We make precision drives and sell them through dealers to builders of robots and positioning machines. These customers want joints without noticeable play. They need compact strain wave reducers in four forms: a bare cup set, to build into their own housing; a cup unit and a flat hat unit with their own output bearings; and a closed gearhead that takes a servo motor in the field without opening the grease space. The faces must fit machines already laid out for these frame sizes.

We expect to sell 3,000 of each form a year. They run indoors at 0 to 40 °C, in any attitude, start and stop often, and turn endlessly. Input speed is 3,000 r/min. The units and the gearhead are greased for life. Lost motion at the output may be one minute of arc at most.

Works cost should stay under €250 for the set and for each unit, and under €400 for the gearhead. Our works does milling, moulding, gear cutting, sheet work, heat treatment, turning and grinding. Local firms supply castings, forgings, sintered parts, surface treatments and standard parts.

| | Cup set, 80 | Cup unit, 42 | Hat unit, 50 | Gearhead, 50 |
|---|---|---|---|---|
| Nominal reduction | 80:1 | 50:1 | 80:1 | 80:1 |
| Output torque, N m | 100 | 28 | 47 | 52 |
| Tilting moment, N m | none | 50 | 150 | 80 |
| Length, mm, at most | 50 | 50 | 42 | 105 |
| Mass, kg, at most | 1.1 | 0.8 | 0.9 | 1.8 |
| Machine side, mm | 110 bore, 16 M5 on 100 | 63 bore, 8 M4 on 71 | 90 bore, 12 M3 on 84 | 72 bore, 8 M5 on 82 |
| Output, mm | 8 M8 on 40 | 6 M5 on 27 | 16 M3 on 62 | 8 M6 on 32 |
| Motor, mm | 14 shaft, keyed | 8 shaft, 48 pilot | 12 shaft, keyed | 50 pilot, 4 M5 on 70, shaft 14 or 11, up to 31 long |

The designer's answer:

**1. What the loads ask**

The motor side is lightly loaded. At an assumed 70 % efficiency the gearhead needs 52 / 80 / 0.7 = 0.93 N m. The hard duties are fatigue and tilting: at 3,000 r/min each toothed cup is bent oval 6,000 times a minute, and the output bearing must take its moment within a short length.

**2. Teeth and wave**

The ring has two teeth more than the flexspline, so 100 teeth give 50:1 and 160 give 80:1. Modules of 0.4, 0.3 and 0.5 mm suit frames 42, 50 and 80. The cam pushes the flexspline out by 1.06 modules: 0.42, 0.32 and 0.53 mm. Relaxed, its tips clear the ring's by 0.02 mm a side; over the balls they engage about one module deep.

The ring's gaps are sized without backlash over the balls, and rings and flexsplines are measured and paired. That is how I go after the one minute of arc. The barrel flares when it is bent, so the teeth are tapered the other way, or the mouth would carry everything.

**3. Flexsplines thin where they bend**

A thick wall carries torque but is bent harder by the wave. I choose barrels of 0.25, 0.30 and 0.45 mm. The cup diaphragms thin toward the knee, from 0.27 to 0.18 mm in frame 42 and from 0.40 to 0.25 mm in frame 50. Shear just outside the boss fillet is T/(2πr²t):

- Cup 42: 28,000 / (2π × 14.3² × 0.26) = 84 MPa.
- Cup 50: 52,000 / (2π × 17² × 0.38) = 75 MPa.
- Hat, 0.2 mm diaphragm at 26.3 mm radius: 54 MPa.
- Cup 80: 100,000 / (2π × 27.5² × 0.53) = 40 MPa.

The steel is 42CrMo4, quenched and tempered to 40 to 44 HRC before cutting, because hardening a finished 0.2 mm wall would distort it. Teeth and roots are shot peened after hobbing.

In frame 42, six M5 screws clamp the boss. At 9 kN each and a friction of 0.12 they hold 6 × 9,000 × 0.12 × 0.0095 = 62 N m, against 28. Eight in frame 50 hold 104 N m, against 52.

**4. One row of crossed rollers for the moment**

Two 40 × 52 × 7 ball bearings side by side have centres only 7 mm apart. As a simple couple, 50 N m puts 7,100 N on each, far above what so thin a bearing carries. One row of crossed rollers takes thrust, radial load and moment in less length.

- Frame 42: 32 rollers of 4 mm on 41.2 mm.
- Gearhead: 30 of 5 mm on 48.5 mm.
- Hat unit: 44 of 5 mm on 71 mm.

The worst roller in frame 42 carries 4 × 50 / (32 × 0.0206) × √2 = 430 N. On a 2.6 mm contact line that is about 1,750 MPa, against some 4,000 MPa that hardened roller contacts stand at rest.

A split outer race would be easy to fill, but its joint would set the preload. I keep the race whole and fill it through a plugged radial hole; rollers 0.004 mm too thick set the preload. The inner race of each cup unit is also its output flange, which saves a joint and length.

**5. Housing and ring gear in one piece**

In the cup unit and the gearhead the ring teeth are cut into the flanged housing. A separate ring would need its own register, screws and seal. The single piece serves the cost aim, and gear torque goes straight into the machine's bolts. The M3 rim screws only hold the bearing: in the gearhead, 80 N m of tilt loads the worst one with 4 × 80 / (12 × 0.064) = 417 N.

**6. Wave generators**

An oval C45 cam carries a thin bought ball bearing, whose rings do the rolling work, so the cam can stay soft and be milled. A six-lobed spline drives it from the hub, with 0.02 or 0.03 mm of play on each flank, so that the cam centres itself in the flexspline. The chamfers of mouth and bearing add up to 0.62, 0.55 and 0.80 mm, more than the wave, so the wave generator enters when pushed straight. Hat unit and gearhead share one wave generator, so its pieces are made 6,000 a year. That also serves cost.

**7. A motor that can be changed in the field**

With the hub on the motor's shaft the gearhead would be shorter, but each motor change would open the grease space. I give it its own shaft in two 6804 bearings behind a lip seal. Four tongues and a collar grip a 14 mm motor shaft, and a slit bushing adapts it to 11 mm. The M4 collar screw, at about 5 kN, holds roughly 2 × 5,000 × 0.12 × 0.0055 = 6.6 N m on the thinner shaft, against 0.93. It is reached through a plugged port.

Input housing and adapter are aluminium: about 139 cm³ together, so steel would add 0.7 kg and break the mass limit. The machine's M5 heads pass through 9 mm holes in the aluminium and bear on the steel flange.

**Making, at 3,000 of each form a year**

- Flexsplines: turned, drilled while thick, thinned on a mandrel, hobbed, then peened outside.
- Ring gears and toothed housings: turned from tempered 42CrMo4, drilled, teeth broached through the open bore.
- Races, output flanges, plugs: turned from 100Cr6, hardened, ground. Each plug is ground in its own race.
- Cams, clamp rings, spacer, bushing, collar: turned from C45. Cam ovals are milled and gauged, their splines broached.
- Hubs and input shaft: turned and milled from 42CrMo4. The shaft's seal track is hardened and ground.
- Input housing: turned. Motor adapter: milled from plate.
- Bought: wave bearings, graded rollers, 6804 bearings, seals, O-rings, spring pins, circlips, key, washers, plug, screws.

There are no cables, hoses or stops, so the outputs turn endlessly.

**Assembly and service**

1. Measure the races, choose the roller grade, drop the rollers in crossed in turn, grease, plug, pin, fit the seal.
2. Cup unit and gearhead: screw flexspline and clamp ring to the output flange, grease the teeth (10 g in frame 42, 16 g in frame 50), fit the housing.
3. Hat unit: screw the brim to the outer race, grease with 16 g, screw the ring gear to the inner race.
4. Build the wave generator and, except in the gearhead, push it in while turning it.
5. Gearhead: build the input stage with the wave generator on its shaft, bolt it on, then fit wave washer, adapter, collar and bushing.
6. Run slowly and measure lost motion.

In service only the port plug and the motor come off the gearhead. The set's teeth are greased in the customer's housing.

**Check against the brief**

- Reduction: met at 80:1, 50:1 and 80:1 for set, cup unit and gearhead. The hat unit misses its nominal figure slightly: with its brim held, the ring turns at 81:1, which the data sheet must say. Whether that will do is for the buyer to answer; a true 80:1 needs 158 and 160 teeth.
- Torque: the static sums hold, with 84 MPa of shear at most against some 600 at yield; fatigue, with the wave's bending, is to be worked out and tested. I expect the tooth roots to fail first, and unpeened flexsplines must not be fitted.
- 3,000 r/min: to be tested. The wave bearing is the weak spot. I estimate about 3,000 h in the gearhead at full torque and speed; longer duty needs less torque or a stronger wave bearing. The brief names no hours, so they must be asked for.
- Tilting moment: met at rest, at 1,500 to 1,750 MPa on the raceways; life to be tested.
- Length: met, at 44, 45, 36.5 (over the brim's screw heads) and 92 mm.
- Mass: met by estimate, at 0.91, 0.68, 0.75 and 1.55 kg.
- Machine, output and motor faces: met, but a 31 mm motor shaft touches the floor of its bore, which must go deeper to allow for tolerances. On the set, the heads of the customer's M8 screws reach 53 mm across, past the 52 mm boss, so they need a clamp ring under them, which has yet to be added to the model.
- Lost motion, temperature, attitude, frequent starts and grease for life: to be tested. The spline's play takes up to 18 seconds of arc. At full load the gearhead makes 204 / 0.7 − 204 = 87 W of heat; how it gets away has to be worked out. The hat unit is open on both sides of its wave generator, so the machine must close it there. I have to ask whether existing ones do; if not, it needs sealed covers.
- Cost: not costed, which must be done before release. The toothed housings, the shared wave generator and the soft cams serve it.
- Access: four of the gearhead's eight machine bolts lie under the adapter's corners and need a ball-end key.

design.py (build123d, millimetres) builds the pieces and their assembly, and ends with product, the parts list, where each made piece names the folder of its shop programs. Part 1 of 2:

FILE: design.py
"""Strain wave reducers in the maker's four forms: a size 80 cup set (80:1, drawn apart along its axis)
a size 42 cup unit (50:1), a size 50 hat unit (80:1) and a size 50 gearhead for a servo motor (80:1)."""

import math
from dataclasses import dataclass, replace
from functools import cache

from build123d import *


# ---------------------------------------------------------------- common sizes

EDGE = 0.3  # edge break and lead-in
SLIP = 0.02  # play of a pilot in its bore; it comes off the pilot
TIGHT = 0.02  # interference of a press fit
FOOT = 0.4  # blend at the foot of a pilot or collar
PITCH = {3: 0.5, 4: 0.7, 5: 0.8, 6: 1.0, 10: 1.5}  # ISO coarse threads
CLEAR = {3: 3.4, 4: 4.5, 5: 5.5}
DRILL_POINT = 140

MORE_TEETH = 2  # in the ring than on the flexspline
PRESSURE_ANGLE = 20
DEDENDUM, TOPPING = 1.25, 0.1  # in modules; taken off the tips, in mm
WAVE = 1.06  # radial deflection over the balls, in modules
TIP_ROOM = 0.15  # between tip and root in full mesh, in modules
REAR_TAPER = 0.5  # behind the balls the teeth make up this share of the barrel's flare, so that they bear crowned
TIP_LAND = 1  # of full height behind the balls; from there the tips fall, so that a tooth enters its gap at the balls first

LOBES = 6  # ISO 14 straight-sided spline between hub and cam
SPLINE_LENGTH = 12
SPLINE_CORNER = 1.3  # the spline is end-milled, so its roots are rounded
SPLINE_ROOM = 0.05  # over the spline's tips and roots; the cam centres itself within the play of the flanks
COLLAR = 2  # the hub's collar behind the cam: thickness, and rise in diameter
CAM_SHOULDER = 1  # takes the thrust of the wave bearing
CAM_RIM = 3
WALL_BAND = 0.015  # on each face of a diaphragm
OVAL_BAND = 0.005  # on the radius of a cam's oval; cams and wave bearings are paired in two grades of size
END_PLAY = 0.1
BALLS = 23
BALL_PLAY = 0.02  # radial clearance of a wave bearing as bought; the press on the cam takes it up

ROLLER_GAP = 1  # between the lands of the two races
ROLLER_SHORT = 0.1  # a cross roller is this much shorter than it is thick
PRELOAD = 0.004  # each bearing is measured, and filled with the grade of roller that is this much too thick for it
RELIEF = 1  # width of the groove in the root of a raceway
PIN, PIN_WALL, PIN_SLOT = 2, 0.4, 0.3  # ISO 8752 spring pins
CORD = 1  # O-rings
GLAND_WIDTH, GLAND_DEPTH = 1.5, 0.8
SEAL_OVERSIZE = 0.2  # of a shaft seal's rubber jacket in its bore
GREASE = "lithium grease NLGI 2 with EP additives"  # filled at assembly, for life


@dataclass(frozen=True)
class Holes:
    """A ring of like holes. They start on the face at z and run `depth` along z (negative: toward -z)."""

    name: str
    count: int
    circle: float
    phase: float
    d: float
    z: float
    depth: float
    kind: str = "plain"  # or tapped
    blind: bool = False
    mouth: float = EDGE
    counterbore: tuple = ()  # diameter, depth

    @property
    def angles(self):
        return [self.phase + 360 * k / self.count for k in range(self.count)]

    @property
    def core(self):
        return self.d - PITCH[self.d] if self.kind == "tapped" else self.d

    @property
    def drilled(self):
        """Depth of the drill's full diameter: a blind tap or pin needs room under its tip."""
        return abs(self.depth) + (0 if not self.blind else 1.6 * PITCH[self.d] if self.kind == "tapped" else 1)

    def places(self, z, turned=False):
        """Where the screws or pins of these holes stand."""
        return [Rot(0, 0, a) * Pos(self.circle / 2, 0, z) * Rot(180 * turned, 0, 0) for a in self.angles]


@dataclass(frozen=True)
class Size:
    """One frame size: teeth, flexspline wall, wave bearing and input hub."""

    teeth: int  # of the flexspline
    module: float
    shift: float  # of the profile, in modules
    bore: float  # of the flexspline, and the wave bearing's outside while it is round
    wall: float
    diaphragm: tuple  # thickness where it is clamped, and at the knee
    band: float  # length of the teeth
    tip_relief: float  # how far their tips have fallen at the rear end
    blend: float  # from the teeth down to the barrel
    knee: float  # radius between barrel and diaphragm
    lead_in: tuple  # chamfers of the mouth and of the wave bearing's outer ring; together they are more than the wave
    cam_d: float
    width: float  # of the wave bearing
    ball: float
    bearing_wall: float
    inset: float  # of the wave bearing behind the gear's face
    mouth_inset: float  # of the flexspline behind the gear's face
    spline_d: float
    spline_root: float
    lobe: float
    lobe_play: float  # on each flank; it costs under 20 seconds of arc at the output
    hub_bore: float
    hub_length: float
    hub_proud: float  # from the hub's end to the cam's face
    clip: tuple  # DIN 471: groove diameter, thickness, width at the back, height of the lugs
    keyway: tuple = ()  # DIN 6885: width, height across the bore
    nose: float = 0  # plain end for set screws

    @property
    def wave(self):
        return WAVE * self.module

    @property
    def cup_ratio(self):
        """Ring fixed: the flexspline falls back two teeth a turn."""
        return -MORE_TEETH / self.teeth

    @property
    def hat_ratio(self):
        """Flexspline fixed: the ring runs on two teeth a turn."""
        return MORE_TEETH / (self.teeth + MORE_TEETH)

    @property
    def flex_root(self):
        return self.module * (self.teeth + 2 * self.shift - 2 * DEDENDUM)

    @property
    def flex_tip(self):
        return self.module * (self.teeth + 2 * self.shift + 2) - 2 * TOPPING

    @property
    def rear_tip(self):
        return self.flex_tip - 2 * self.tip_relief

    @property
    def ring_tip(self):
        """The round flexspline just passes. The teeth engage one module deep from the balls to the mouth, and about a third at their rear end."""
        return self.flex_tip + 2 * SLIP

    @property
    def ball_row(self):
        """From the flexspline's mouth to the balls."""
        return self.inset - self.mouth_inset + self.width / 2

    @property
    def barrel(self):
        return self.bore + 2 * self.wall

    @property
    def cam_web(self):
        return SPLINE_LENGTH - self.hub_proud


S42 = Size(teeth=100, module=0.4, shift=2.8, bore=40.5, wall=0.25, diaphragm=(0.27, 0.18), band=8, tip_relief=0.2, blend=2, knee=0.8,
           lead_in=(0.12, 0.5), cam_d=29, width=6.5, ball=4, bearing_wall=1.1, inset=1, mouth_inset=0.3,
           spline_d=20, spline_root=16, lobe=4, lobe_play=0.02, hub_bore=8, hub_length=18, hub_proud=7, clip=(19, 1.2, 2.6, 4), nose=5)
S50 = Size(teeth=160, module=0.3, shift=4.4, bore=49, wall=0.3, diaphragm=(0.4, 0.25), band=10, tip_relief=0.1, blend=2, knee=1,
           lead_in=(0.15, 0.4), cam_d=36, width=8, ball=4.5, bearing_wall=1.3, inset=1, mouth_inset=0.3,
           spline_d=24.8, spline_root=21, lobe=5, lobe_play=0.03, hub_bore=12, hub_length=21.5, hub_proud=5.5, clip=(23.9, 1.2, 3, 4.4), keyway=(4, 13.8))
S80 = Size(teeth=160, module=0.5, shift=0, bore=77.5, wall=0.45, diaphragm=(0.55, 0.35), band=13, tip_relief=0.25, blend=3, knee=1.5,
           lead_in=(0.2, 0.6), cam_d=58, width=12, ball=7, bearing_wall=1.9, inset=2, mouth_inset=0,
           spline_d=28, spline_root=23, lobe=6, lobe_play=0.03, hub_bore=14, hub_length=23.6, hub_proud=4, clip=(26.6, 1.5, 3.2, 4.7), keyway=(5, 16.3))
SET_SCREW, SET_SCREW_ANGLES = 3, (0, 90)  # in the nose of the size 42 hub


@dataclass(frozen=True)
class Band:
    """The teeth of a flexspline. Its barrel flares from the diaphragm, so the mouth moves out further than the balls push it.
    The teeth are tapered by as much the other way, and in mesh lie along the ring's"""

    size: Size
    mouth_z: float
    diaphragm_z: float

    def z(self, depth):
        """depth runs from the mouth toward the diaphragm."""
        return self.mouth_z + math.copysign(depth, self.diaphragm_z - self.mouth_z)

    def relief(self, depth):
        """How much deeper the gaps are cut there than over the balls."""
        ahead = self.size.ball_row - depth
        flare = self.size.wave / (abs(self.diaphragm_z - self.mouth_z) - self.size.ball_row)
        return flare * ahead * (1 if ahead > 0 else REAR_TAPER)


@dataclass(frozen=True)
class Cup:
    """A cup flexspline; z runs from the face of its boss to its mouth."""

    size: Size
    length: float
    boss_d: float
    boss_t: float
    boss_bore: float
    screws: int
    circle: float
    hole: float
    pin_circle: float = 0
    jack: tuple = ()  # two jacking threads: size, circle

    @property
    def band(self):
        return Band(self.size, self.length, self.boss_t)

    @property
    def holes(self):
        between = 180 / self.screws
        rings = [Holes("boss holes", self.screws, self.circle, 0, self.hole, 0, self.boss_t, mouth=0.2)]
        if self.pin_circle:
            rings.append(Holes("pin holes", self.screws // 2, self.pin_circle, between, PIN, 0, self.boss_t, mouth=0.2))
        if self.jack:
            rings.append(Holes("jacking threads", 2, self.jack[1], between, self.jack[0], 0, self.boss_t, "tapped", mouth=0.2))
        return rings


CUP42 = Cup(S42, length=26.2, boss_d=27, boss_t=2.4, boss_bore=10, screws=6, circle=19, hole=5.5, pin_circle=15)
CUP50 = Cup(S50, length=28.2, boss_d=32, boss_t=3, boss_bore=16, screws=8, circle=24, hole=5.5, pin_circle=20)
CUP80 = Cup(S80, length=42, boss_d=52, boss_t=3.2, boss_bore=26, screws=8, circle=40, hole=8.8, jack=(4, 42))


@dataclass(frozen=True)
class Race:
    """A cross roller bearing, filled through a plug in its one-piece outer race."""

    pitch_d: float
    z: float
    roller: float
    rollers: int
    outside: float
    plug_d: float
    plug_angle: float
    pin_circle: float
    pin_length: float

    @property
    def reach(self):
        """From the middle of a roller to the root of either raceway."""
        return (self.roller - PRELOAD) / math.sqrt(2)


@dataclass(frozen=True)
class Unit:
    """A cup unit; z runs from the output face toward the motor."""

    cup: Cup
    race: Race
    face_d: float
    track_d: float  # under the seal's lip
    seal_d: float
    seal_z: float
    collar_d: float
    centre_bore: float
    output: tuple  # count, thread, circle, depth
    rim: tuple  # count, circle
    boss_z: float
    inner_back: float
    clear_d: float  # room round the cup
    body_d: float
    pilot_d: float
    pilot_z: float
    flange_d: float
    flange_z: float
    flange_t: float
    mount: tuple  # thread, circle
    motor_pilot: tuple  # diameter, length
    spigot_z: float  # the clamp ring's spigot ends here
    spigot_bore: float
    boss_through: bool
    seam_band: tuple = ()  # a shallow step round the outer race at its seam: depth, length

    @property
    def size(self):
        return self.cup.size

    @property
    def flange_back(self):
        return self.flange_z + self.flange_t

    @property
    def back(self):
        return self.flange_back + self.motor_pilot[1]

    @property
    def register(self):
        """The housing's spigot in the outer race."""
        return self.clear_d + 3

    @property
    def teeth_z(self):
        return self.back - self.size.band - 0.5

    @property
    def gland_d(self):
        return self.motor_pilot[0] + 4

    @property
    def clamp_z(self):
        return self.boss_z + self.cup.boss_t


RIM_SCREW, RIM_SCREW_LENGTH = 3, 20
SHOULDER_Z, SEAM_Z = 4.5, 16.5  # the outer race's screw face and its joint with the housing
REGISTER_LENGTH = 2
SEAL_WIDTH = 4
BOSS_SCREW, BOSS_SCREW_LENGTH = 5, 12
BOSS_PIN_LENGTH = 8
CLAMP_T = 2
MOUNT_HOLES = 8

U42 = Unit(CUP42, Race(pitch_d=41.2, z=9.8, roller=4, rollers=32, outside=62, plug_d=6, plug_angle=18, pin_circle=57, pin_length=12),
           face_d=34, track_d=38, seal_d=47, seal_z=1, collar_d=49.5, centre_bore=10, output=(6, 5, 27, 8), rim=(10, 55.5),
           boss_z=12.5, inner_back=14, clear_d=45, body_d=62, pilot_d=63, pilot_z=24, flange_d=79, flange_z=29, flange_t=8,
           mount=(4, 71), motor_pilot=(48, 2), spigot_z=7, spigot_bore=7, boss_through=True, seam_band=(0.2, 2))
U50 = Unit(CUP50, Race(pitch_d=48.5, z=9.8, roller=5, rollers=30, outside=70, plug_d=7.5, plug_angle=45, pin_circle=65, pin_length=12),
           face_d=42, track_d=45, seal_d=55, seal_z=1.5, collar_d=58, centre_bore=14, output=(8, 6, 32, 9), rim=(12, 64),
           boss_z=12.5, inner_back=14.2, clear_d=53, body_d=70, pilot_d=72, pilot_z=18, flange_d=93, flange_z=28, flange_t=10,
           mount=(5, 82), motor_pilot=(56, 3), spigot_z=8, spigot_bore=10, boss_through=False)

# The size 80 set; z runs from the ring gear's seat, away from its spigot
SET_D, SET_WIDTH, SET_SPIGOT_D, SET_SPIGOT = 110, 14, 90, 3
SET_HOLES = [Holes("bolt holes", 16, 100, 11.25, 5.5, 0, SET_WIDTH, mouth=0.5), Holes("jacking threads", 2, 100, -45, 5, 0, SET_WIDTH, "tapped", mouth=0.5)]
SET_MOUTH_Z, SET_CAM_Z = -53, -96

# The size 50 hat unit; z runs from the face of the ring gear toward the brim
HAT_D, HAT_GEAR_D, HAT_GEAR_T, HAT_BEARING_T, BRIM_T = 90, 70, 8.5, 17.5, 3
HAT_SEAT = HAT_GEAR_T + HAT_BEARING_T
BRIM_BORE, BRIM_PILOT, BRIM_PILOT_LENGTH = 72, 74, 1.2  # the pilot centres the flexspline in the outer race
HAT_DIAPHRAGM, HAT_KNEE = 0.2, 1.5  # thickness, and radius of the knee, which the wave bends to 250 MPa
HAT_BAND = Band(S50, S50.mouth_inset, HAT_SEAT - BRIM_PILOT_LENGTH)
HAT_INNER_BACK = HAT_BAND.diaphragm_z - 0.6
HAT_SEAL_D = 78
HAT_REGISTER, HAT_SEAL_WIDTH, HAT_GLAND_D = 54, 5, 77
HAT_RACE = Race(pitch_d=71, z=20, roller=5, rollers=44, outside=HAT_D, plug_d=7.5, plug_angle=75, pin_circle=85.5, pin_length=16)
HAT_SCREW, HAT_GEAR_SCREW_LENGTH, BRIM_SCREW_LENGTH, HAT_THREAD_DEPTH = 3, 10, 8, 6
HAT_GEAR_HOLES = Holes("bolt holes", 16, 62, 11.25, 3.5, 0, HAT_GEAR_T, mouth=0.2)
HAT_GEAR_SCREWS = replace(HAT_GEAR_HOLES, name="screw holes", count=4, phase=45, d=CLEAR[HAT_SCREW], counterbore=(6.5, 3.3))
HAT_RIM_HOLES = Holes("bolt holes", 12, 84, 0, 3.5, HAT_GEAR_T, HAT_BEARING_T, mouth=0.2)
BRIM_SCREWS = replace(HAT_RIM_HOLES, name="screw holes", count=4, phase=45, d=CLEAR[HAT_SCREW], z=HAT_SEAT + BRIM_T, depth=-BRIM_T)

# The gearhead's motor mount, in the frame of its size 50 cup unit
PLATE_BACK, NECK_D, NECK_BACK = 47, 62, 75.5
ADAPTER_SIDE, ADAPTER_CORNER, ADAPTER_BACK = 65, 5.5, 92
MOTOR_PILOT, MOTOR_SHAFT, MOTOR_SHAFT_LENGTH = 50, 14, 31  # the usual flange of a 60 mm servo motor
BUSHING_BORE = 11  # for a motor with the thinner shaft
ADAPTER_FLOOR, COLLAR_ROOM, COLLAR_ROOM_Z = 79.5, 36, 77
HUB_ROOM_D, HUB_ROOM_Z = 48, 47
INPUT_BEARING = (20, 32, 7)  # 6804, shielded and greased for life
INPUT_BEARING_Z = (55, 65)
BEARING_SEAT, SEAL_TRACK = INPUT_BEARING[0] + 0.01, INPUT_BEARING[0] - 0.04  # the bearings pass the track without scoring it
INPUT_SEAL_D, INPUT_SEAL_WIDTH, BEARING_SHOULDER_D, INNER_SHOULDER_D = 30, 5, 29, 23
BEARINGS_BACK = INPUT_BEARING_Z[1] + INPUT_BEARING[2]
SPACER_BORE, SPACER_LENGTH = INPUT_BEARING[0] + 0.1, INPUT_BEARING_Z[1] - INPUT_BEARING_Z[0] - INPUT_BEARING[2]
# A wave washer preloads both bearings with 155 N, more than the wave generator's thrust at start and stop
WAVE_WASHER, WASHER_WAVES, WASHER_FREE, WASHER_ROOM = (25, 31.5, 0.6), 3, 2.4, 1.5
ADAPTER_NOSE = BEARINGS_BACK + WASHER_ROOM
HUB_END = U50.back - S50.inset + S50.hub_proud
SHAFT_END = HUB_END - S50.hub_length + 0.3
CLAMP_D, CLAMP_Z, SHAFT_BACK, SLIT = 17, 83, 88, 1
COLLAR_D, COLLAR_WIDTH, COLLAR_SCREW, COLLAR_SCREW_LENGTH, COLLAR_SEAT = 32, 10, 4, 12, 5
CLAMP_START, BORE_FLOOR = CLAMP_Z - COLLAR_WIDTH / 2, ADAPTER_BACK - MOTOR_SHAFT_LENGTH
# Four tongues grip the motor's shaft. They bend in a thin neck, and a rib behind it stops the collar
TONGUE_D, TONGUE_Z, RIB_D, RIB_Z, SLIT_ANGLES = 16.4, BEARINGS_BACK + 1, 19, CLAMP_START - 1.2, (0, 90)
SLIT_Z = TONGUE_Z + 0.5
BUSHING_LENGTH = SHAFT_BACK - BORE_FLOOR  # it stands on the floor, so the motor can't push it from under the collar
PORT_X, PORT_THREAD, PORT_THREAD_DEPTH, PORT_DEPTH = 11.5, 10, 9.5, 13.5  # the key reaches the collar's screw through this port
PORT_PLUG_LENGTH, PORT_PLUG_PROUD = 8, 1
KEY_LENGTH, KEY_SEAT = 14, 2.5  # DIN 6885 A
KEY_Z = (SHAFT_END + HUB_END) / 2
END_SCREW, END_SCREW_LENGTH, END_WASHER = 5, 10, (5.3, 15, 1.2)
BOLT_HEAD_ROOM = 9  # the heads of the machine's M5 bolts pass the input housing and bear on the steel flange
PLATE_SCREW_LENGTH, ADAPTER_SCREW, ADAPTER_SCREW_LENGTH, ADAPTER_THREAD_DEPTH = 16, 3, 10, 7
ADAPTER_SCREWS = Holes("screw holes", 6, 43, 30, CLEAR[ADAPTER_SCREW], ADAPTER_FLOOR, NECK_BACK - ADAPTER_FLOOR)
MOTOR_HOLES = Holes("motor threads", 4, 70, 45, 5, ADAPTER_BACK, NECK_BACK - ADAPTER_BACK, "tapped")


# ---------------------------------------------------------------- sketches and features


def C(size=EDGE):
    """A chamfer on a corner of a half section."""
    return chamfer, size


def R(size):
    """A radius on a corner of a half section."""
    return fillet, size


def half_section(*corners):
    """The half section of a turned piece, from its corners: diameter, z and perhaps C() or R()."""
    with BuildSketch() as section:
        Polygon(*[(c[0] / 2, c[1]) for c in corners], align=None)
        for d, z, (operation, size) in sorted((c for c in corners if len(c) == 3), key=lambda c: c[2][1]):
            operation(section.vertices().sort_by_distance((d / 2, z, 0))[0], size)
    return Plane.XZ * section.face()


def polar(r, angle):
    return r * math.cos(math.radians(angle)), r * math.sin(math.radians(angle))


def point_length(d):
    return d / 2 / math.tan(math.radians(DRILL_POINT / 2))


def hole_section(h):
    """Half section of one hole, from its mouth at z = 0; a thread is drawn at its major diameter."""
    depth, way = abs(h.depth), math.copysign(1, h.depth)
    top = h.counterbore[0] if h.counterbore else h.d
    corners = [(0, 0), (top + 2 * h.mouth, 0), (top, h.mouth)]
    if h.counterbore:
        corners += [(top, h.counterbore[1]), (h.d, h.counterbore[1])]
    if not h.blind:
        corners += [(h.d, depth), (0, depth)]
    else:
        corners += [(h.d, depth), (h.core, depth)] if h.kind == "tapped" else []
        corners += [(h.core, h.drilled), (0, h.drilled + point_length(h.core))]
    return half_section(*[(d, way * z) for d, z in corners])


def drill(*rings):
    """Cuts rings of holes into the part that is being built."""
    for h in rings:
        with Locations(*h.places(h.z)):
            add(Solid.revolve(hole_section(h), 360, Axis.Z), mode=Mode.SUBTRACT)


def gland(d, z, way):
    """Cuts an O-ring groove of mean diameter d into the face at z."""
    floor = z + way * GLAND_DEPTH
    revolve(half_section((d - GLAND_WIDTH, z), (d + GLAND_WIDTH, z), (d + GLAND_WIDTH, floor), (d - GLAND_WIDTH, floor)), Axis.Z, mode=Mode.SUBTRACT)


def tooth_outline(count, root, tip, half_width):
    """Corners of a toothed outline with a tooth on the x axis; half_width(d) is a tooth's half thickness."""
    half_root, half_tip = (math.degrees(2 * half_width(d) / d) for d in (root, tip))
    flanks = ((root, -half_root), (tip, -half_tip), (tip, half_tip), (root, half_root))
    return [polar(d / 2, 360 * k / count + a) for k in range(count) for d, a in flanks]


def flex_half_width(s, d):
    """Half the thickness of an involute tooth on the diameter d."""
    rack, involute = math.radians(PRESSURE_ANGLE), lambda a: math.tan(a) - a
    flank = math.acos(s.module * s.teeth * math.cos(rack) / d)
    return d / 2 * ((math.pi / 2 + 2 * s.shift * math.tan(rack)) / s.teeth + involute(rack) - involute(flank))


def ring_outline(s):
    """The ring gear's bore: its gaps take the teeth over the balls without backlash. Rings and flexsplines are measured over pins and paired."""
    root = s.flex_tip + 2 * (s.wave + TIP_ROOM * s.module)
    return tooth_outline(s.teeth + MORE_TEETH, s.ring_tip - s.module / 2, root, lambda d: flex_half_width(s, d - 2 * s.wave))


def cut_ring_teeth(s, z0, z1):
    with BuildSketch(Plane.XY.offset(z0)) as bore:
        Polygon(*ring_outline(s), align=None)
    extrude(bore.sketch, z1 - z0, mode=Mode.SUBTRACT)


def cut_flex_teeth(band):
    """One gap is drawn over the balls, extruded along its taper to both ends, and patterned. The hob rounds its root; it is drawn sharp"""
    s, middle = band.size, band.z(band.size.ball_row)
    with BuildSketch(Plane.XY.offset(middle)) as gap:
        Polygon(*tooth_outline(s.teeth, s.flex_root, s.flex_tip + TOPPING, lambda d: flex_half_width(s, d))[2:6], align=None)
    with BuildPart(mode=Mode.PRIVATE) as cutter:
        for depth in (0, s.band + s.blend):
            run = Vector(*polar(-band.relief(depth), 180 / s.teeth), band.z(depth) - middle)
            extrude(gap.sketch, run.length, dir=run.normalized())
    with PolarLocations(0, s.teeth):
        add(cutter.part, mode=Mode.SUBTRACT)


def raceway(race, way):
    """Corners of a 90 degree raceway with its relief, in rising z; way is 1 in the outer race, -1 in the inner."""
    land, flank = ROLLER_GAP / 2, race.reach - RELIEF / 2
    steps = ((land, race.reach - land), (flank, RELIEF / 2), (race.reach, RELIEF / 2))
    side = [(race.pitch_d + 2 * way * rise, half) for rise, half in steps]
    return [(d, race.z - half) for d, half in side] + [(d, race.z + half) for d, half in reversed(side)]


def pin_hole(race, z0, z1):
    return Holes("plug pin hole", 1, race.pin_circle, race.plug_angle, PIN, z0, z1 - z0, mouth=0.2)


PLUG_MARK, PLUG_MARK_DEPTH = 1, 0.6  # a dimple beside the plug shows which way round it was ground


def plug_mark_place(race):
    return Rot(0, 0, race.plug_angle + math.degrees((race.plug_d + 2.4 * PLUG_MARK) / race.outside)) * Pos(race.outside / 2, 0, race.z) * Rot(0, 90, 0)


def cut_plug_bore(race):
    with Locations(plug_mark_place(race)):
        dimple = half_section((0, 0.1), (PLUG_MARK, 0.1), (PLUG_MARK, point_length(PLUG_MARK) - PLUG_MARK_DEPTH), (0, -PLUG_MARK_DEPTH))
        add(Solid.revolve(dimple, 360, Axis.Z), mode=Mode.SUBTRACT)
    with Locations(Rot(0, 0, race.plug_angle) * Pos(race.pitch_d / 2 - 1, 0, race.z) * Rot(0, 90, 0)):
        Cylinder(race.plug_d / 2, race.outside, align=(Align.CENTER, Align.CENTER, Align.MIN), mode=Mode.SUBTRACT)


# ---------------------------------------------------------------- flexsplines

# In a unit the wave generator springs the mouth oval; it is drawn round, as it is cut


def tooth_band(band):
    """Corners from the barrel's outside over the teeth to the bore."""
    s = band.size
    return [(s.barrel, band.z(s.band + s.blend)), (s.rear_tip, band.z(s.band)), (s.flex_tip, band.z(s.ball_row + TIP_LAND)),
            (s.flex_tip, band.z(s.ball_row)), (s.flex_tip - 2 * band.relief(0), band.mouth_z, C(0.2)), (s.bore, band.mouth_z, C(s.lead_in[0]))]


def cup_profile(c):
    """The diaphragm thins toward the knee, so that the wave bends it evenly."""
    s, (at_boss, at_knee) = c.size, c.size.diaphragm
    return [(c.boss_bore, 0, C()), (c.boss_d, 0, C()), (c.boss_d, c.boss_t - at_boss, R(s.knee)),
            (s.barrel, c.boss_t - at_knee, R(s.knee + s.wall)), *tooth_band(c.band),
            (s.bore, c.boss_t, R(s.knee)), (c.boss_bore, c.boss_t, C())]


def cup_flexspline(c):
    with BuildPart() as part:
        revolve(half_section(*cup_profile(c)), Axis.Z)
        drill(*c.holes)
        cut_flex_teeth(c.band)
    return part.part


HAT_BRIM_HOLES = [replace(HAT_RIM_HOLES, z=BRIM_SCREWS.z, depth=-BRIM_T), BRIM_SCREWS]


def hat_profile():
    s, back, face, pilot = S50, HAT_SEAT + BRIM_T, HAT_BAND.diaphragm_z, BRIM_PILOT - SLIP
    return [(BRIM_BORE, face + HAT_DIAPHRAGM, R(s.knee)), (BRIM_BORE, back, C()), (HAT_D, back, C()), (HAT_D, HAT_SEAT, C()),
            (pilot, HAT_SEAT), (pilot, face, C()), (s.barrel, face, R(HAT_KNEE)), *tooth_band(HAT_BAND),
            (s.bore, face + HAT_DIAPHRAGM, R(HAT_KNEE + s.wall))]


def make_hat_flexspline():
    with BuildPart() as part:
        revolve(half_section(*hat_profile()), Axis.Z)
        drill(*HAT_BRIM_HOLES)
        cut_flex_teeth(HAT_BAND)
    return part.part


def make_flexspline_42():
    return cup_flexspline(CUP42)


def make_flexspline_50():
    return cup_flexspline(CUP50)


def make_flexspline_80():
    return cup_flexspline(CUP80)


# ---------------------------------------------------------------- ring gears and toothed housings


def set_ring_profile():
    return [(S80.ring_tip, -SET_SPIGOT, C()), (SET_SPIGOT_D, -SET_SPIGOT, C()), (SET_SPIGOT_D, 0, R(FOOT)), (SET_D, 0, C(0.5)),
            (SET_D, SET_WIDTH, C(0.5)), (S80.ring_tip, SET_WIDTH, C())]


def make_ring_gear_80():
    with BuildPart() as part:
        revolve(half_section(*set_ring_profile()), Axis.Z)
        drill(*SET_HOLES)
        cut_ring_teeth(S80, -SET_SPIGOT, SET_WIDTH)
    return part.part


def hat_ring_profile():
    end, spigot = HAT_GEAR_T + REGISTER_LENGTH, HAT_REGISTER - SLIP
    return [(S50.ring_tip, 0, C(0.2)), (HAT_GEAR_D, 0, C()), (HAT_GEAR_D, HAT_GEAR_T, C()), (spigot, HAT_GEAR_T),
            (spigot, end, C()), (S50.ring_tip, end, C(0.2))]


def make_hat_ring_gear():
    with BuildPart() as part:
        revolve(half_section(*hat_ring_profile()), Axis.Z)
        drill(HAT_GEAR_HOLES, HAT_GEAR_SCREWS)
        cut_ring_teeth(S50, 0, HAT_GEAR_T + REGISTER_LENGTH)
    return part.part


def rim_holes(u):
    return Holes("rim screw holes", u.rim[0], u.rim[1], 0, CLEAR[RIM_SCREW], SHOULDER_Z, SEAM_Z - SHOULDER_Z, mouth=0.1)


def flange_holes(u):
    """Plain mounting holes, and as many tapped ones between them for the motor flange."""
    (thread, circle), phase = u.mount, u.race.plug_angle
    plain = Holes("mounting holes", MOUNT_HOLES, circle, phase, CLEAR[thread], u.flange_z, u.flange_t)
    return [plain, replace(plain, name="motor flange threads", phase=phase + 180 / MOUNT_HOLES, d=thread, kind="tapped")]


def housing_holes(u):
    depth = SHOULDER_Z + RIM_SCREW_LENGTH + 1 - SEAM_Z
    return [*flange_holes(u), replace(rim_holes(u), name="rim screw threads", d=RIM_SCREW, z=SEAM_Z, depth=depth, kind="tapped", blind=True, mouth=0.2)]


def housing_profile(u):
    nose, spigot, pilot = SEAM_Z - REGISTER_LENGTH, u.register - SLIP, u.motor_pilot[0] - SLIP
    rise = (u.pilot_d - u.body_d) / 2
    return [(u.clear_d, nose, C()), (spigot, nose, C()), (spigot, SEAM_Z), (u.body_d, SEAM_Z, C()),
            (u.body_d, u.pilot_z - rise), (u.pilot_d, u.pilot_z), (u.pilot_d, u.flange_z, R(FOOT)), (u.flange_d, u.flange_z, C()),
            (u.flange_d, u.flange_back, C()), (pilot, u.flange_back), (pilot, u.back, C()), (u.size.ring_tip, u.back, C(0.2)),
            (u.size.ring_tip, u.teeth_z), (u.clear_d, u.teeth_z - 1)]


def housing(u):
    """The flanged housing is also the ring gear."""
    with BuildPart() as part:
        revolve(half_section(*housing_profile(u)), Axis.Z)
        drill(*housing_holes(u))
        gland(u.gland_d, u.flange_back, -1)
        cut_ring_teeth(u.size, u.teeth_z - 1, u.back)
    return part.part


def make_housing_42():
    return housing(U42)


def make_housing_50():
    return housing(U50)


# ---------------------------------------------------------------- cross roller bearings


def outer_race_profile(u):
    r, bore, floor = u.race, u.race.pitch_d + ROLLER_GAP, SEAM_Z - REGISTER_LENGTH - 0.2
    rebate = u.register + 2 * (GLAND_WIDTH - 0.1)
    seam = [(r.outside, SEAM_Z, C())]
    if u.seam_band:
        depth, length = u.seam_band
        seam = [(r.outside, SEAM_Z - length - depth), (r.outside - 2 * depth, SEAM_Z - length), (r.outside - 2 * depth, SEAM_Z, C(0.2))]
    return [(u.seal_d, u.seal_z, C()), (u.collar_d, u.seal_z, C(0.2)), (u.collar_d, SHOULDER_Z, R(FOOT)), (r.outside, SHOULDER_Z, C(0.5)),
            *seam, (rebate, SEAM_Z), (rebate, SEAM_Z - GLAND_DEPTH), (u.register, SEAM_Z - GLAND_DEPTH, C(0.2)),
            (u.register, floor), (bore, floor, C()), *reversed(raceway(r, 1)),
            (bore, u.seal_z + SEAL_WIDTH, C()), (u.seal_d, u.seal_z + SEAL_WIDTH)]


def outer_race_holes(u):
    return [rim_holes(u), pin_hole(u.race, SHOULDER_Z, SEAM_Z)]


def outer_race(u):
    with BuildPart() as part:
        revolve(half_section(*outer_race_profile(u)), Axis.Z)
        drill(*outer_race_holes(u))
        cut_plug_bore(u.race)
    return part.part


def make_outer_race_42():
    return outer_race(U42)


def make_outer_race_50():
    return outer_race(U50)


def output_flange_profile(u):
    land, step = u.race.pitch_d - ROLLER_GAP, u.seal_z + SEAL_WIDTH + 0.3
    back = [(u.cup.boss_d + 1, u.inner_back, C()), (u.cup.boss_d + 1, u.boss_z)] if u.boss_z < u.inner_back else []
    return [(u.centre_bore, 0, C()), (u.face_d, 0), (u.face_d + 1, 0.5), (u.track_d - 1, 0.5), (u.track_d, 1.5),
            (u.track_d, step), (land, step, C()), *raceway(u.race, -1), (land, u.inner_back, C()), *back,
            (u.centre_bore, u.boss_z, C())]


def output_flange_holes(u):
    count, thread, circle, depth = u.output
    screws, pins = u.cup.holes
    reach = BOSS_SCREW_LENGTH - CLAMP_T - u.cup.boss_t + 1
    boss = replace(screws, name="boss screw threads", d=BOSS_SCREW, kind="tapped")
    return [Holes("output threads", count, circle, 180 / count, thread, 0, depth, "tapped", blind=True),
            replace(boss, depth=u.boss_z, mouth=0.1) if u.boss_through else replace(boss, z=u.boss_z, depth=-reach, blind=True),
            replace(pins, z=u.boss_z, depth=u.cup.boss_t - BOSS_PIN_LENGTH + 2, blind=True)]


def output_flange(u):
    """The inner race and the output flange are one piece."""
    with BuildPart() as part:
        revolve(half_section(*output_flange_profile(u)), Axis.Z)
        drill(*output_flange_holes(u))
    return part.part


def make_output_flange_42():
    return output_flange(U42)


def make_output_flange_50():
    return output_flange(U50)


HAT_OUTER_HOLES = [HAT_RIM_HOLES, pin_hole(HAT_RACE, HAT_GEAR_T, HAT_SEAT),
                   replace(BRIM_SCREWS, name="brim screw threads", d=HAT_SCREW, z=HAT_SEAT, depth=-HAT_THREAD_DEPTH, kind="tapped", blind=True)]
HAT_INNER_HOLES = [replace(h, name=name, d=HAT_SCREW, z=HAT_GEAR_T, depth=HAT_THREAD_DEPTH, kind="tapped", blind=True, counterbore=())
                   for name, h in (("output threads", HAT_GEAR_HOLES), ("gear screw threads", HAT_GEAR_SCREWS))]


def hat_outer_profile():
    bore, floor = HAT_RACE.pitch_d + ROLLER_GAP, HAT_GEAR_T + HAT_SEAL_WIDTH + 0.3
    register_floor = HAT_BAND.diaphragm_z - 0.2
    return [(HAT_SEAL_D, HAT_GEAR_T, C()), (HAT_D, HAT_GEAR_T, C()), (HAT_D, HAT_SEAT, C()), (BRIM_PILOT, HAT_SEAT, C()),
            (BRIM_PILOT, register_floor), (bore, register_floor, C()), *reversed(raceway(HAT_RACE, 1)), (bore, floor, C()), (HAT_SEAL_D, floor)]


def make_hat_outer_race():
    with BuildPart() as part:
        revolve(half_section(*hat_outer_profile()), Axis.Z)
        drill(*HAT_OUTER_HOLES)
        gland(HAT_GLAND_D, HAT_SEAT, -1)
        cut_plug_bore(HAT_RACE)
    return part.part


def hat_inner_profile():
    rebate = HAT_REGISTER + 2 * (GLAND_WIDTH - 0.1)
    return [(HAT_REGISTER, HAT_GEAR_T + GLAND_DEPTH, C(0.2)), (rebate, HAT_GEAR_T + GLAND_DEPTH), (rebate, HAT_GEAR_T),
            (HAT_GEAR_D, HAT_GEAR_T, C()), *raceway(HAT_RACE, -1), (HAT_GEAR_D, HAT_INNER_BACK, C()),
            (HAT_REGISTER, HAT_INNER_BACK, C(1))]


def make_hat_inner_race():
    with BuildPart() as part:
        revolve(half_section(*hat_inner_profile()), Axis.Z)
        drill(*HAT_INNER_HOLES)
    return part.part


PLUG_SUNK, PLUG_DIMPLE = 0.3, 2.5


def plug_profile(race):
    """The plug's own z runs outward along its axis from the middle of the bearing."""
    d, start, end = race.plug_d - SLIP, (race.pitch_d + ROLLER_GAP) / 2, race.outside / 2 - PLUG_SUNK
    return [(0, start), (d, start), (d, end, C()), (PLUG_DIMPLE, end), (0, end - point_length(PLUG_DIMPLE))]


def plug(race):
    """Closes the filling hole, in which it is set with sealant. The raceway is ground across it; x lies along the bearing's axis."""
    with BuildPart() as part:
        revolve(half_section(*plug_profile(race)), Axis.Z)
        with BuildSketch(Plane.XZ) as vee:
            with Locations((0, race.pitch_d / 2)):
                RegularPolygon(race.reach, 4)
                Rectangle(RELIEF, 2 * race.reach)
        revolve(vee.sketch, Axis.X, mode=Mode.SUBTRACT)
        with Locations(Pos(0, 0, race.pin_circle / 2) * Rot(0, 90, 0)):
            Cylinder(PIN / 2, race.plug_d, mode=Mode.SUBTRACT)
    return part.part


def make_filler_plug_42():
    return plug(U42.race)


def make_filler_plug_50():
    return plug(U50.race)


def make_hat_filler_plug():
    return plug(HAT_RACE)


def clamp_ring_profile(u):
    """z runs from the inside of the boss; the spigot centres the flexspline on the output flange and shuts the grease in."""
    c, end = u.cup, u.spigot_z - u.clamp_z
    spigot = [(c.boss_bore - SLIP, 0.2 - c.boss_t, C()), (u.centre_bore - SLIP, 0.2 - c.boss_t)] if c.boss_bore > u.centre_bore else []
    return [(0, CLAMP_T), (c.boss_d + 1, CLAMP_T, C()), (c.boss_d + 1, 0, R(1)), (c.boss_bore - SLIP, 0), *spigot,
            (u.centre_bore - SLIP, end, C()), (u.spigot_bore, end, C()), (u.spigot_bore, -1), (0, -1)]


def clamp_ring_holes(u):
    return [replace(u.cup.holes[0], name="screw holes", z=CLAMP_T, depth=-CLAMP_T),
            replace(u.cup.holes[1], z=CLAMP_T, depth=-CLAMP_T)]


def clamp_ring(u):
    with BuildPart() as part:
        revolve(half_section(*clamp_ring_profile(u)), Axis.Z)
        drill(*clamp_ring_holes(u))
    return part.part


def make_clamp_ring_42():
    return clamp_ring(U42)


def make_clamp_ring_50():
    return clamp_ring(U50)


# ---------------------------------------------------------------- wave generators; z runs from the cam's face into the flexspline


def spline_sketch(s, outside, room=0, play=0):
    with BuildSketch() as spline:
        Circle(outside / 2 + room)
        with PolarLocations(outside / 2, LOBES):
            Rectangle(outside, s.lobe + 2 * play, mode=Mode.INTERSECT)
        Circle(s.spline_root / 2 + room)
        fillet([v for v in spline.vertices() if math.hypot(v.X, v.Y) < s.spline_root / 2 + room + 0.01], SPLINE_CORNER - room)
    return spline.sketch


def hub_profile(s):
    front, back, (groove, clip_t, *_) = -s.hub_proud, s.hub_length - s.hub_proud, s.clip
    collar = s.spline_d + COLLAR
    nose = [(s.spline_root, front, C()), (s.spline_root, front + s.nose), (s.spline_d, front + s.nose, C(0.2))] if s.nose else [(s.spline_d, front, C())]
    return [(s.hub_bore, front, C()), *nose, (s.spline_d, -clip_t - END_PLAY), (groove, -clip_t - END_PLAY), (groove, 0),
            (s.spline_d, 0), (s.spline_d, s.cam_web), (collar, s.cam_web, C(0.2)), (collar, s.cam_web + COLLAR, C()),
            (s.spline_root, s.cam_web + COLLAR), (s.spline_root, back, C()), (s.hub_bore, back, C())]


def hub(s):
    with BuildPart() as part:
        revolve(half_section(*hub_profile(s)), Axis.Z)
        with BuildSketch(Plane.XY.offset(-s.hub_proud)):
            Circle(s.spline_d)
            add(spline_sketch(s, s.spline_d + 2), mode=Mode.SUBTRACT)
        extrude(amount=SPLINE_LENGTH, mode=Mode.SUBTRACT)
        if s.keyway:
            with BuildSketch(Plane.XY.offset(-s.hub_proud)):
                Rectangle(s.keyway[1] - s.hub_bore / 2, s.keyway[0], align=(Align.MIN, Align.CENTER))
            extrude(amount=s.hub_length, mode=Mode.SUBTRACT)
        else:
            with Locations(*set_screw_places(s)):
                Cylinder(SET_SCREW / 2, s.spline_root / 2, align=(Align.CENTER, Align.CENTER, Align.MAX), mode=Mode.SUBTRACT)
    return part.part


def set_screw_places(s):
    return [Rot(0, 0, a) * Pos(s.spline_root / 2, 0, s.nose / 2 - s.hub_proud) * Rot(0, 90, 0) for a in SET_SCREW_ANGLES]


def make_hub_42():
    return hub(S42)


def make_hub_50():
    return hub(S50)


def make_hub_80():
    return hub(S80)


def cam_profile(s):
    """The turned blank: the oval is cut down to its shoulder, and the spline through its bore."""
    shoulder, back, recess = s.cam_d + 2 * s.bearing_wall - 0.6, s.width + CAM_SHOULDER, s.cam_d - 2 * CAM_RIM
    bore, web = s.spline_root + 2 * SPLINE_ROOM, s.cam_web - END_PLAY
    return [(bore, 0, C()), (shoulder, 0), (shoulder, back, C()), (recess, back, C()), (recess, web, R(0.5)), (bore, web, C())]


def cam(s):
    """The keyway and a lobe of the spline lie on the oval's major axis, x."""
    with BuildPart() as part:
        revolve(half_section(*cam_profile(s)), Axis.Z)
        with BuildSketch():
            Circle(s.cam_d)
            Ellipse((s.cam_d + TIGHT) / 2 + s.wave, (s.cam_d + TIGHT) / 2 - s.wave, mode=Mode.SUBTRACT)
        extrude(amount=s.width, mode=Mode.SUBTRACT)
        chamfer(part.edges().group_by(Axis.Z)[0].filter_by(GeomType.ELLIPSE), EDGE)
        extrude(spline_sketch(s, s.spline_d, SPLINE_ROOM, s.lobe_play), s.width, mode=Mode.SUBTRACT)
    return part.part


def make_cam_42():
    return cam(S42)


def make_cam_50():
    return cam(S50)


def make_cam_80():
    return cam(S80)


# ---------------------------------------------------------------- the gearhead's motor mount

MOUNTING_BOLTS, PLATE_SCREWS = (replace(h, z=U50.flange_back, depth=PLATE_BACK - U50.flange_back, kind="plain") for h in flange_holes(U50))
PLATE_HOLES = [replace(PLATE_SCREWS, name="screw holes", d=CLEAR[PLATE_SCREWS.d]),
               replace(MOUNTING_BOLTS, name="holes for the bolt heads", d=BOLT_HEAD_ROOM, mouth=0.1),
               replace(ADAPTER_SCREWS, name="adapter screw threads", d=ADAPTER_SCREW, z=NECK_BACK, depth=-ADAPTER_THREAD_DEPTH, kind="tapped", blind=True)]


def plate_profile():
    front, pilot, seat, seal_back = U50.flange_back, U50.motor_pilot[0], INPUT_BEARING[1], HUB_ROOM_Z + INPUT_SEAL_WIDTH + 0.3
    return [(pilot, front, C()), (U50.flange_d, front, C()), (U50.flange_d, PLATE_BACK, C()), (NECK_D, PLATE_BACK, R(2)),
            (NECK_D, NECK_BACK, C()), (seat, NECK_BACK, C()), (seat, INPUT_BEARING_Z[0]), (BEARING_SHOULDER_D, INPUT_BEARING_Z[0]),
            (BEARING_SHOULDER_D, seal_back), (INPUT_SEAL_D, seal_back), (INPUT_SEAL_D, HUB_ROOM_Z, C()),
            (HUB_ROOM_D, HUB_ROOM_Z, R(1)), (HUB_ROOM_D, U50.back + 1, C()), (pilot, U50.back + 1)]


def make_input_housing():
    with BuildPart() as part:
        revolve(half_section(*plate_profile()), Axis.Z)
        drill(*PLATE_HOLES)
    return part.part


def adapter_profile():
    """The adapter's round faces, out to the circle round its corners."""
    spigot, end = INPUT_BEARING[1] - SLIP, ADAPTER_NOSE
    outside = 2 * math.hypot(ADAPTER_SIDE / 2, ADAPTER_SIDE / 2 - ADAPTER_CORNER) + 1
    return [(BEARING_SHOULDER_D, end), (spigot, end, C()), (spigot, NECK_BACK), (outside, NECK_BACK), (outside, ADAPTER_BACK),
            (MOTOR_PILOT, ADAPTER_BACK, C(0.5)), (MOTOR_PILOT, ADAPTER_FLOOR), (COLLAR_ROOM, ADAPTER_FLOOR, C()),
            (COLLAR_ROOM, COLLAR_ROOM_Z), (BEARING_SHOULDER_D, COLLAR_ROOM_Z, C())]


def adapter_outline():
    with BuildSketch() as outline:
        Rectangle(ADAPTER_SIDE, ADAPTER_SIDE)
        chamfer(outline.vertices(), ADAPTER_CORNER)
    return outline.sketch


PORT = Pos(PORT_X, -ADAPTER_SIDE / 2, CLAMP_Z) * Rot(90, 0, 0)


def make_motor_adapter():
    with BuildPart() as part:
        revolve(half_section(*adapter_profile()), Axis.Z)
        extrude(adapter_outline(), ADAPTER_BACK, mode=Mode.INTERSECT)
        drill(ADAPTER_SCREWS, MOTOR_HOLES)
        with Locations(PORT):
            Cylinder(PORT_THREAD / 2, PORT_THREAD_DEPTH, align=(Align.CENTER, Align.CENTER, Align.MAX), mode=Mode.SUBTRACT)
            core = Holes("port", 1, 0, 0, PORT_THREAD - PITCH[PORT_THREAD], 0, 1 - PORT_DEPTH, blind=True)
            add(Solid.revolve(hole_section(core), 360, Axis.Z), mode=Mode.SUBTRACT)
    return part.part


END_THREAD = Holes("end screw thread", 1, 0, 0, END_SCREW, SHAFT_END, END_SCREW_LENGTH, "tapped", blind=True)


def shaft_profile():
    journal, clamp, (groove, clip_t, *_) = S50.hub_bore - SLIP, CLAMP_D - SLIP, S42.clip
    clip_front, clip_back = INPUT_BEARING_Z[0] - clip_t - END_PLAY, INPUT_BEARING_Z[0]
    return [(0, SHAFT_END), (journal, SHAFT_END, C()), (journal, HUB_END), (SEAL_TRACK, HUB_END, C(0.8)), (SEAL_TRACK, clip_front),
            (groove, clip_front), (groove, clip_back), (BEARING_SEAT, clip_back), (BEARING_SEAT, BEARINGS_BACK),
            (INNER_SHOULDER_D, BEARINGS_BACK, C(0.2)), (INNER_SHOULDER_D, TONGUE_Z), (TONGUE_D, TONGUE_Z), (TONGUE_D, RIB_Z), (RIB_D, RIB_Z),
            (RIB_D, CLAMP_START, C(0.2)), (clamp, CLAMP_START), (clamp, SHAFT_BACK, C()), (MOTOR_SHAFT, SHAFT_BACK, C()),
            (MOTOR_SHAFT, BORE_FLOOR), (0, BORE_FLOOR)]


def make_input_shaft():
    with BuildPart() as part:
        revolve(half_section(*shaft_profile()), Axis.Z)
        drill(END_THREAD)
        with BuildSketch(Plane.YZ.offset(S50.hub_bore / 2 - KEY_SEAT)):
            with Locations((0, KEY_Z)):
                SlotOverall(KEY_LENGTH, S50.keyway[0], rotation=90)
        extrude(amount=KEY_SEAT, mode=Mode.SUBTRACT)
        with Locations(*[Location((0, 0, SLIT_Z), a) for a in SLIT_ANGLES]):
            Box(RIB_D + 1, SLIT, SHAFT_BACK - SLIT_Z, align=(Align.CENTER, Align.CENTER, Align.MIN), mode=Mode.SUBTRACT)
    return part.part


def sleeve_profile(bore, outside, length, edge=EDGE):
    return [(bore, 0, C(edge)), (outside, 0, C(edge)), (outside, length, C(edge)), (bore, length, C(edge))]


def spacer_profile():
    return sleeve_profile(SPACER_BORE, INNER_SHOULDER_D, SPACER_LENGTH, 0.2)


def make_bearing_spacer():
    with BuildPart() as part:
        revolve(half_section(*spacer_profile()), Axis.Z)
    return part.part

def bushing_profile():
    return sleeve_profile(BUSHING_BORE, MOTOR_SHAFT - SLIP, BUSHING_LENGTH)


def make_shaft_bushing():
    with BuildPart() as part:
        revolve(half_section(*bushing_profile()), Axis.Z)
        Box(MOTOR_SHAFT, SLIT, BUSHING_LENGTH, align=(Align.MIN, Align.CENTER, Align.MIN), mode=Mode.SUBTRACT)
    return part.part


def collar_profile():
    return sleeve_profile(CLAMP_D, COLLAR_D, COLLAR_WIDTH)


COLLAR_SCREW_PLACE = Pos(PORT_X, -COLLAR_SEAT, COLLAR_WIDTH / 2) * Rot(90, 0, 0)
COLLAR_COUNTERBORE = 7.5


def make_clamp_collar():
    with BuildPart() as part:
        revolve(half_section(*collar_profile()), Axis.Z)
        Box(COLLAR_D, SLIT, COLLAR_WIDTH, align=(Align.MIN, Align.CENTER, Align.MIN), mode=Mode.SUBTRACT)
        with Locations(COLLAR_SCREW_PLACE):
            Cylinder(COLLAR_COUNTERBORE / 2, COLLAR_D, align=(Align.CENTER, Align.CENTER, Align.MIN), mode=Mode.SUBTRACT)
            Cylinder(CLEAR[COLLAR_SCREW] / 2, COLLAR_SEAT, align=(Align.CENTER, Align.CENTER, Align.MAX), mode=Mode.SUBTRACT)
            Cylinder(COLLAR_SCREW / 2, COLLAR_D, align=(Align.CENTER, Align.CENTER, Align.MAX), mode=Mode.SUBTRACT)
    return part.part


# ---------------------------------------------------------------- bought parts


def turned(*corners):
    with BuildPart() as part:
        revolve(half_section(*corners), Axis.Z)
    return part.part


def socket_screw(d, length, head, key, key_depth):
    """head: corners of the head's half section, from its seat to its top."""
    top = head[-1][1]
    with BuildPart() as part:
        revolve(half_section((0, -length), (d, -length, C(0.12 * d)), *([(d, 0)] if head[0][0] > d else []), *head, (0, top)), Axis.Z)
        with BuildSketch(Plane.XY.offset(top)):
            RegularPolygon(key / 2, 6, major_radius=False)
        extrude(amount=-key_depth, mode=Mode.SUBTRACT)
    return part.part


@cache
def cap_screw(d, length):
    """ISO 4762"""
    head, key = {3: (5.5, 2.5), 4: (7, 3), 5: (8.5, 4)}[d]
    return socket_screw(d, length, [(head, 0), (head, d, C(0.1 * d))], key, 0.55 * d)


def make_end_screw():
    return socket_screw(END_SCREW, END_SCREW_LENGTH, [(9.5, 0), (9.5, 0.4), (7.6, 1.8), (4, 2.75)], 3, 1.6)


def make_set_screw():
    return socket_screw(SET_SCREW, 4, [(SET_SCREW, 0)], 1.5, 1.6)


def make_port_plug():
    return socket_screw(PORT_THREAD, PORT_PLUG_LENGTH, [(PORT_THREAD, 0, C(0.9))], 5, 3.1)


def make_end_washer():
    bore, outside, thickness = END_WASHER
    return turned((bore, 0), (outside, 0), (outside, thickness), (bore, thickness))


def make_wave_washer():
    """Drawn as high as its room and 0.2 more; it starts 0.1 below z = 0."""
    bore, outside, thickness = WAVE_WASHER
    swing = (WASHER_ROOM + 0.2 - thickness) / 2
    height = lambda angle: swing * (1 + math.cos(math.radians(WASHER_WAVES * angle))) - 0.1
    rims = [Edge.make_spline([(*polar(d / 2, a), height(a)) for a in range(0, 360, 15)], periodic=True) for d in (bore, outside)]
    with BuildPart() as part:
        add(Solid.extrude(Face.make_surface_from_curves(*rims), (0, 0, thickness)))
    return part.part


def make_key():
    with BuildPart() as part:
        with BuildSketch(Plane.YZ):
            SlotOverall(KEY_LENGTH, S50.keyway[0], rotation=90)
        extrude(amount=S50.keyway[0])
    return part.part


@cache
def spring_pin(length):
    """ISO 8752, as it sits in its hole."""
    bore = PIN - 2 * PIN_WALL
    with BuildPart() as part:
        revolve(half_section((bore, 0), (PIN, 0, C(0.2)), (PIN, length, C(0.2)), (bore, length)), Axis.Z)
        Box(PIN, PIN_SLOT, length, align=(Align.MIN, Align.CENTER, Align.MIN), mode=Mode.SUBTRACT)
    return part.part


@cache
def roller(d):
    half = (d - ROLLER_SHORT) / 2
    return turned((0, -half), (d, -half, C()), (d, half, C()), (0, half))


def o_ring(bore):
    with BuildPart() as part:
        Torus((bore + CORD) / 2, CORD / 2)
    return part.part


def lip_seal(shaft, outside, width):
    """ISO 6194 shaft seal with a dust lip and a garter spring; its closed face is at z = 0, and the main lip is drawn into the shaft."""
    h = (outside + SEAL_OVERSIZE - shaft) / 2
    corners = [(0, 0), (0.25, 0.12), (0.4, 0), (0.92, 0), (1, 0.1), (1, 1), (0.78, 1), (0.78, 0.3), (0.4, 0.3), (0.33, 0.5), (0.6, 0.55),
               (0.6, 0.9), (0.2, 0.95), (-0.03, 0.75), (0.14, 0.35), (0, 0.1)]
    return turned(*[(shaft + 2 * h * r, width * z) for r, z in corners])


@cache
def circlip(shaft, groove, thickness, back, lug):
    """DIN 471, with its gap on the x axis."""
    r, gap, lug_width = groove / 2, 0.08 * shaft, lug
    with BuildPart() as part:
        with BuildSketch() as outline:
            with Locations((-0.22 * back, 0)):
                Circle(r + 0.78 * back)
            with Locations((r, 0)):
                RectangleRounded(2 * lug, gap + 2 * lug_width, 1.5)
            fillet([v for v in outline.vertices() if abs(math.hypot(v.X + 0.22 * back, v.Y) - r - 0.78 * back) < 0.01 and abs(v.Y) > 1], 0.4 * lug)
            Circle(r + lug, mode=Mode.INTERSECT)
            Circle(r, mode=Mode.SUBTRACT)
            Rectangle(shaft, gap, align=(Align.MIN, Align.CENTER), mode=Mode.SUBTRACT)
            with Locations(*[(r + 0.42 * lug, side * (gap + lug_width) / 2) for side in (1, -1)]):
                Circle(1, mode=Mode.SUBTRACT)
        extrude(outline.sketch, thickness)
    return part.part


def ball_places(s):
    mean = (s.cam_d + s.bore) / 4
    return [Pos(*polar(mean + s.wave * math.cos(math.radians(2 * a)), a), s.width / 2) for a in (360 * k / BALLS for k in range(BALLS))]


@cache
def wave_ring(s, outer):
    """A ring of the flexible bearing. The inner one keeps the cam's oval. The outer one flexes twice a turn, so like the
    flexspline it is drawn round, and the balls on the major axis are drawn into it by the wave that they press out"""
    groove, mean = 0.52 * s.ball, (s.cam_d + s.bore) / 4
    d0, d1 = (s.bore - 2 * s.bearing_wall, s.bore - SLIP) if outer else (s.cam_d, s.cam_d + 2 * s.bearing_wall)
    inside, outside = C(0.25), C(s.lead_in[1] if outer else 0.25)
    with BuildPart() as part:
        revolve(half_section((d0, 0, inside), (d1, 0, outside), (d1, s.width, outside), (d0, s.width, inside)), Axis.Z)
        with Locations((0, 0, s.width / 2)):
            Torus(mean + (groove - s.ball / 2) * (-1 if outer else 1), groove, mode=Mode.SUBTRACT)
        if not outer:
            scale(by=(1 + 2 * s.wave / s.cam_d, 1 - 2 * s.wave / s.cam_d, 1), about=(0, 0, 0))
    return part.part


@cache
def wave_cage(s):
    """A nylon crown, snapped over the balls from the motor's side."""
    room = s.bearing_wall + s.wave + 0.06 * s.ball
    with BuildPart() as part:
        revolve(half_section((s.cam_d + 2 * room + 0.1 * s.ball, 0.4), (s.bore - 2 * room, 0.4), (s.bore - 2 * room, (s.width + 0.5 * s.ball) / 2),
                             (s.cam_d + 2 * room + 0.1 * s.ball, (s.width + 0.5 * s.ball) / 2)), Axis.Z)
        with Locations(*ball_places(s)):
            Sphere(s.ball / 2 + 0.04, mode=Mode.SUBTRACT)
    return part.part


@cache
def ball(d):
    with BuildPart() as part:
        Sphere(d / 2)
    return part.part


@cache
def input_bearing_ring(outer):
    bore, outside, width = INPUT_BEARING
    back, land = (outside, 23.9) if outer else (bore, 23.8)
    with BuildPart() as part:
        revolve(half_section((back, 0), (land, 0), (land, width), (back, width)), Axis.Z)
        with Locations((0, 0, width / 2)):
            Torus(land / 2, 1.02 if outer else 1, mode=Mode.SUBTRACT if outer else Mode.ADD)
    return part.part


# ---------------------------------------------------------------- where the forms and their parts stand


def stand(x, y, z, yaw, pitch, spin):
    return Pos(x, y, z) * Rot(0, 0, yaw) * Rot(pitch - 90, 0, 0) * Rot(0, 0, spin)


def spun(angle):
    return Rot(0, 0, angle)


def at(z):
    return Pos(0, 0, z)


OVER = Rot(180, 0, 0)
HEAD_PITCH = 11.5
HEAD_HEIGHT = (U50.flange_d / 2) * math.cos(math.radians(HEAD_PITCH)) - (U50.flange_z + EDGE) * math.sin(math.radians(HEAD_PITCH))
SET = stand(0, 0, 123, 0, 0, -7)
CUP = stand(0.5, 1.5, 218, 2, 1.5, 16)
HAT = stand(-3, 179, 181, -12.5, -3.5, -23.5)
HEAD = stand(1.5, 195, HEAD_HEIGHT, 2, HEAD_PITCH, 2)

SET_INPUT, CUP_INPUT, HAT_INPUT = -1096, -630, 920
SET_OUT = SET * spun(S80.cup_ratio * SET_INPUT) * at(SET_MOUTH_Z + CUP80.length) * OVER
SET_WAVE = SET * spun(SET_INPUT) * at(SET_CAM_Z)
CUP_OUT = CUP * spun(S42.cup_ratio * CUP_INPUT)
CUP_WAVE = CUP * spun(CUP_INPUT) * at(U42.back - S42.inset) * OVER
HAT_OUT = HAT * spun(S50.hat_ratio * HAT_INPUT)
HAT_WAVE = HAT * spun(HAT_INPUT) * at(S50.inset)
HEAD_WAVE = HEAD * at(U50.back - S50.inset) * OVER
COLLAR_AT = HEAD * at(CLAMP_START)


def roller_places(race):
    """As many pairs of crossed rollers as go in; the first roller lies under the plug."""
    return [spun(race.plug_angle + 360 * k / race.rollers) * Pos(race.pitch_d / 2, 0, race.z) * Rot(0, 45 * (-1) ** k, 0) for k in range(race.rollers)]


def plug_place(race):
    return spun(race.plug_angle) * at(race.z) * Rot(0, 90, 0)


def pin_place(race, z):
    return pin_hole(race, z, 0).places(z)[0]


def clip_place(s, angle):
    return spun(angle) * at(-s.clip[1] - END_PLAY / 2)


def wave_clip(s):
    return circlip(s.spline_d, *s.clip)


def gland_ring(d):
    """An O-ring stretched over the inner wall of its groove."""
    return o_ring(d - GLAND_WIDTH - 0.5)


CORD_Z = GLAND_DEPTH / 2

if __name__ == "__main__":
    cam_50, hub_50 = make_cam_50(), make_hub_50()
    assembly = Compound(children=[
        SET * make_ring_gear_80(),  # Ring gear 80-1
        SET_OUT * make_flexspline_80(),  # Flexspline 80-1
        SET_WAVE * make_hub_80(),  # Hub 80-1
        SET_WAVE * make_cam_80(),  # Cam 80-1
        SET_WAVE * clip_place(S80, -98) * wave_clip(S80),  # Circlip 28-1
        SET_WAVE * wave_ring(S80, False),  # Wave bearing 80 inner ring-1
        SET_WAVE * wave_ring(S80, True),  # Wave bearing 80 outer ring-1
        SET_WAVE * wave_cage(S80),  # Wave bearing 80 cage-1
        *[SET_WAVE * p * ball(S80.ball) for p in ball_places(S80)],  # Wave bearing 80 ball

        CUP * make_housing_42(),  # Housing gear 42-1
        CUP * make_outer_race_42(),  # Outer race 42-1
        CUP * plug_place(U42.race) * make_filler_plug_42(),  # Filler plug 42-1
        CUP * pin_place(U42.race, SHOULDER_Z) * spring_pin(U42.race.pin_length),  # Plug pin-1
        *[CUP * p * roller(U42.race.roller) for p in roller_places(U42.race)],  # Cross roller 4
        CUP * at(U42.seal_z) * lip_seal(U42.track_d, U42.seal_d, SEAL_WIDTH),  # Output seal 42-1
        CUP * at(SEAM_Z - CORD_Z) * o_ring(U42.register),  # Race O-ring 42-1
        CUP * at(U42.flange_back - GLAND_DEPTH + CORD / 2) * gland_ring(U42.gland_d),  # Flange O-ring 42-1
        *[CUP * p * cap_screw(RIM_SCREW, RIM_SCREW_LENGTH) for p in rim_holes(U42).places(SHOULDER_Z, True)],  # Rim screw, thread lock
        CUP_OUT * make_output_flange_42(),  # Output flange 42-1
        CUP_OUT * at(U42.boss_z) * make_flexspline_42(),  # Flexspline 42-1
        CUP_OUT * at(U42.clamp_z) * make_clamp_ring_42(),  # Clamp ring 42-1
        *[CUP_OUT * p * spring_pin(BOSS_PIN_LENGTH) for p in CUP42.holes[1].places(U42.clamp_z + CLAMP_T, True)],  # Boss pin
        *[CUP_OUT * p * cap_screw(BOSS_SCREW, BOSS_SCREW_LENGTH) for p in CUP42.holes[0].places(U42.clamp_z + CLAMP_T)],  # Boss screw, thread lock
        CUP_WAVE * make_hub_42(),  # Hub 42-1
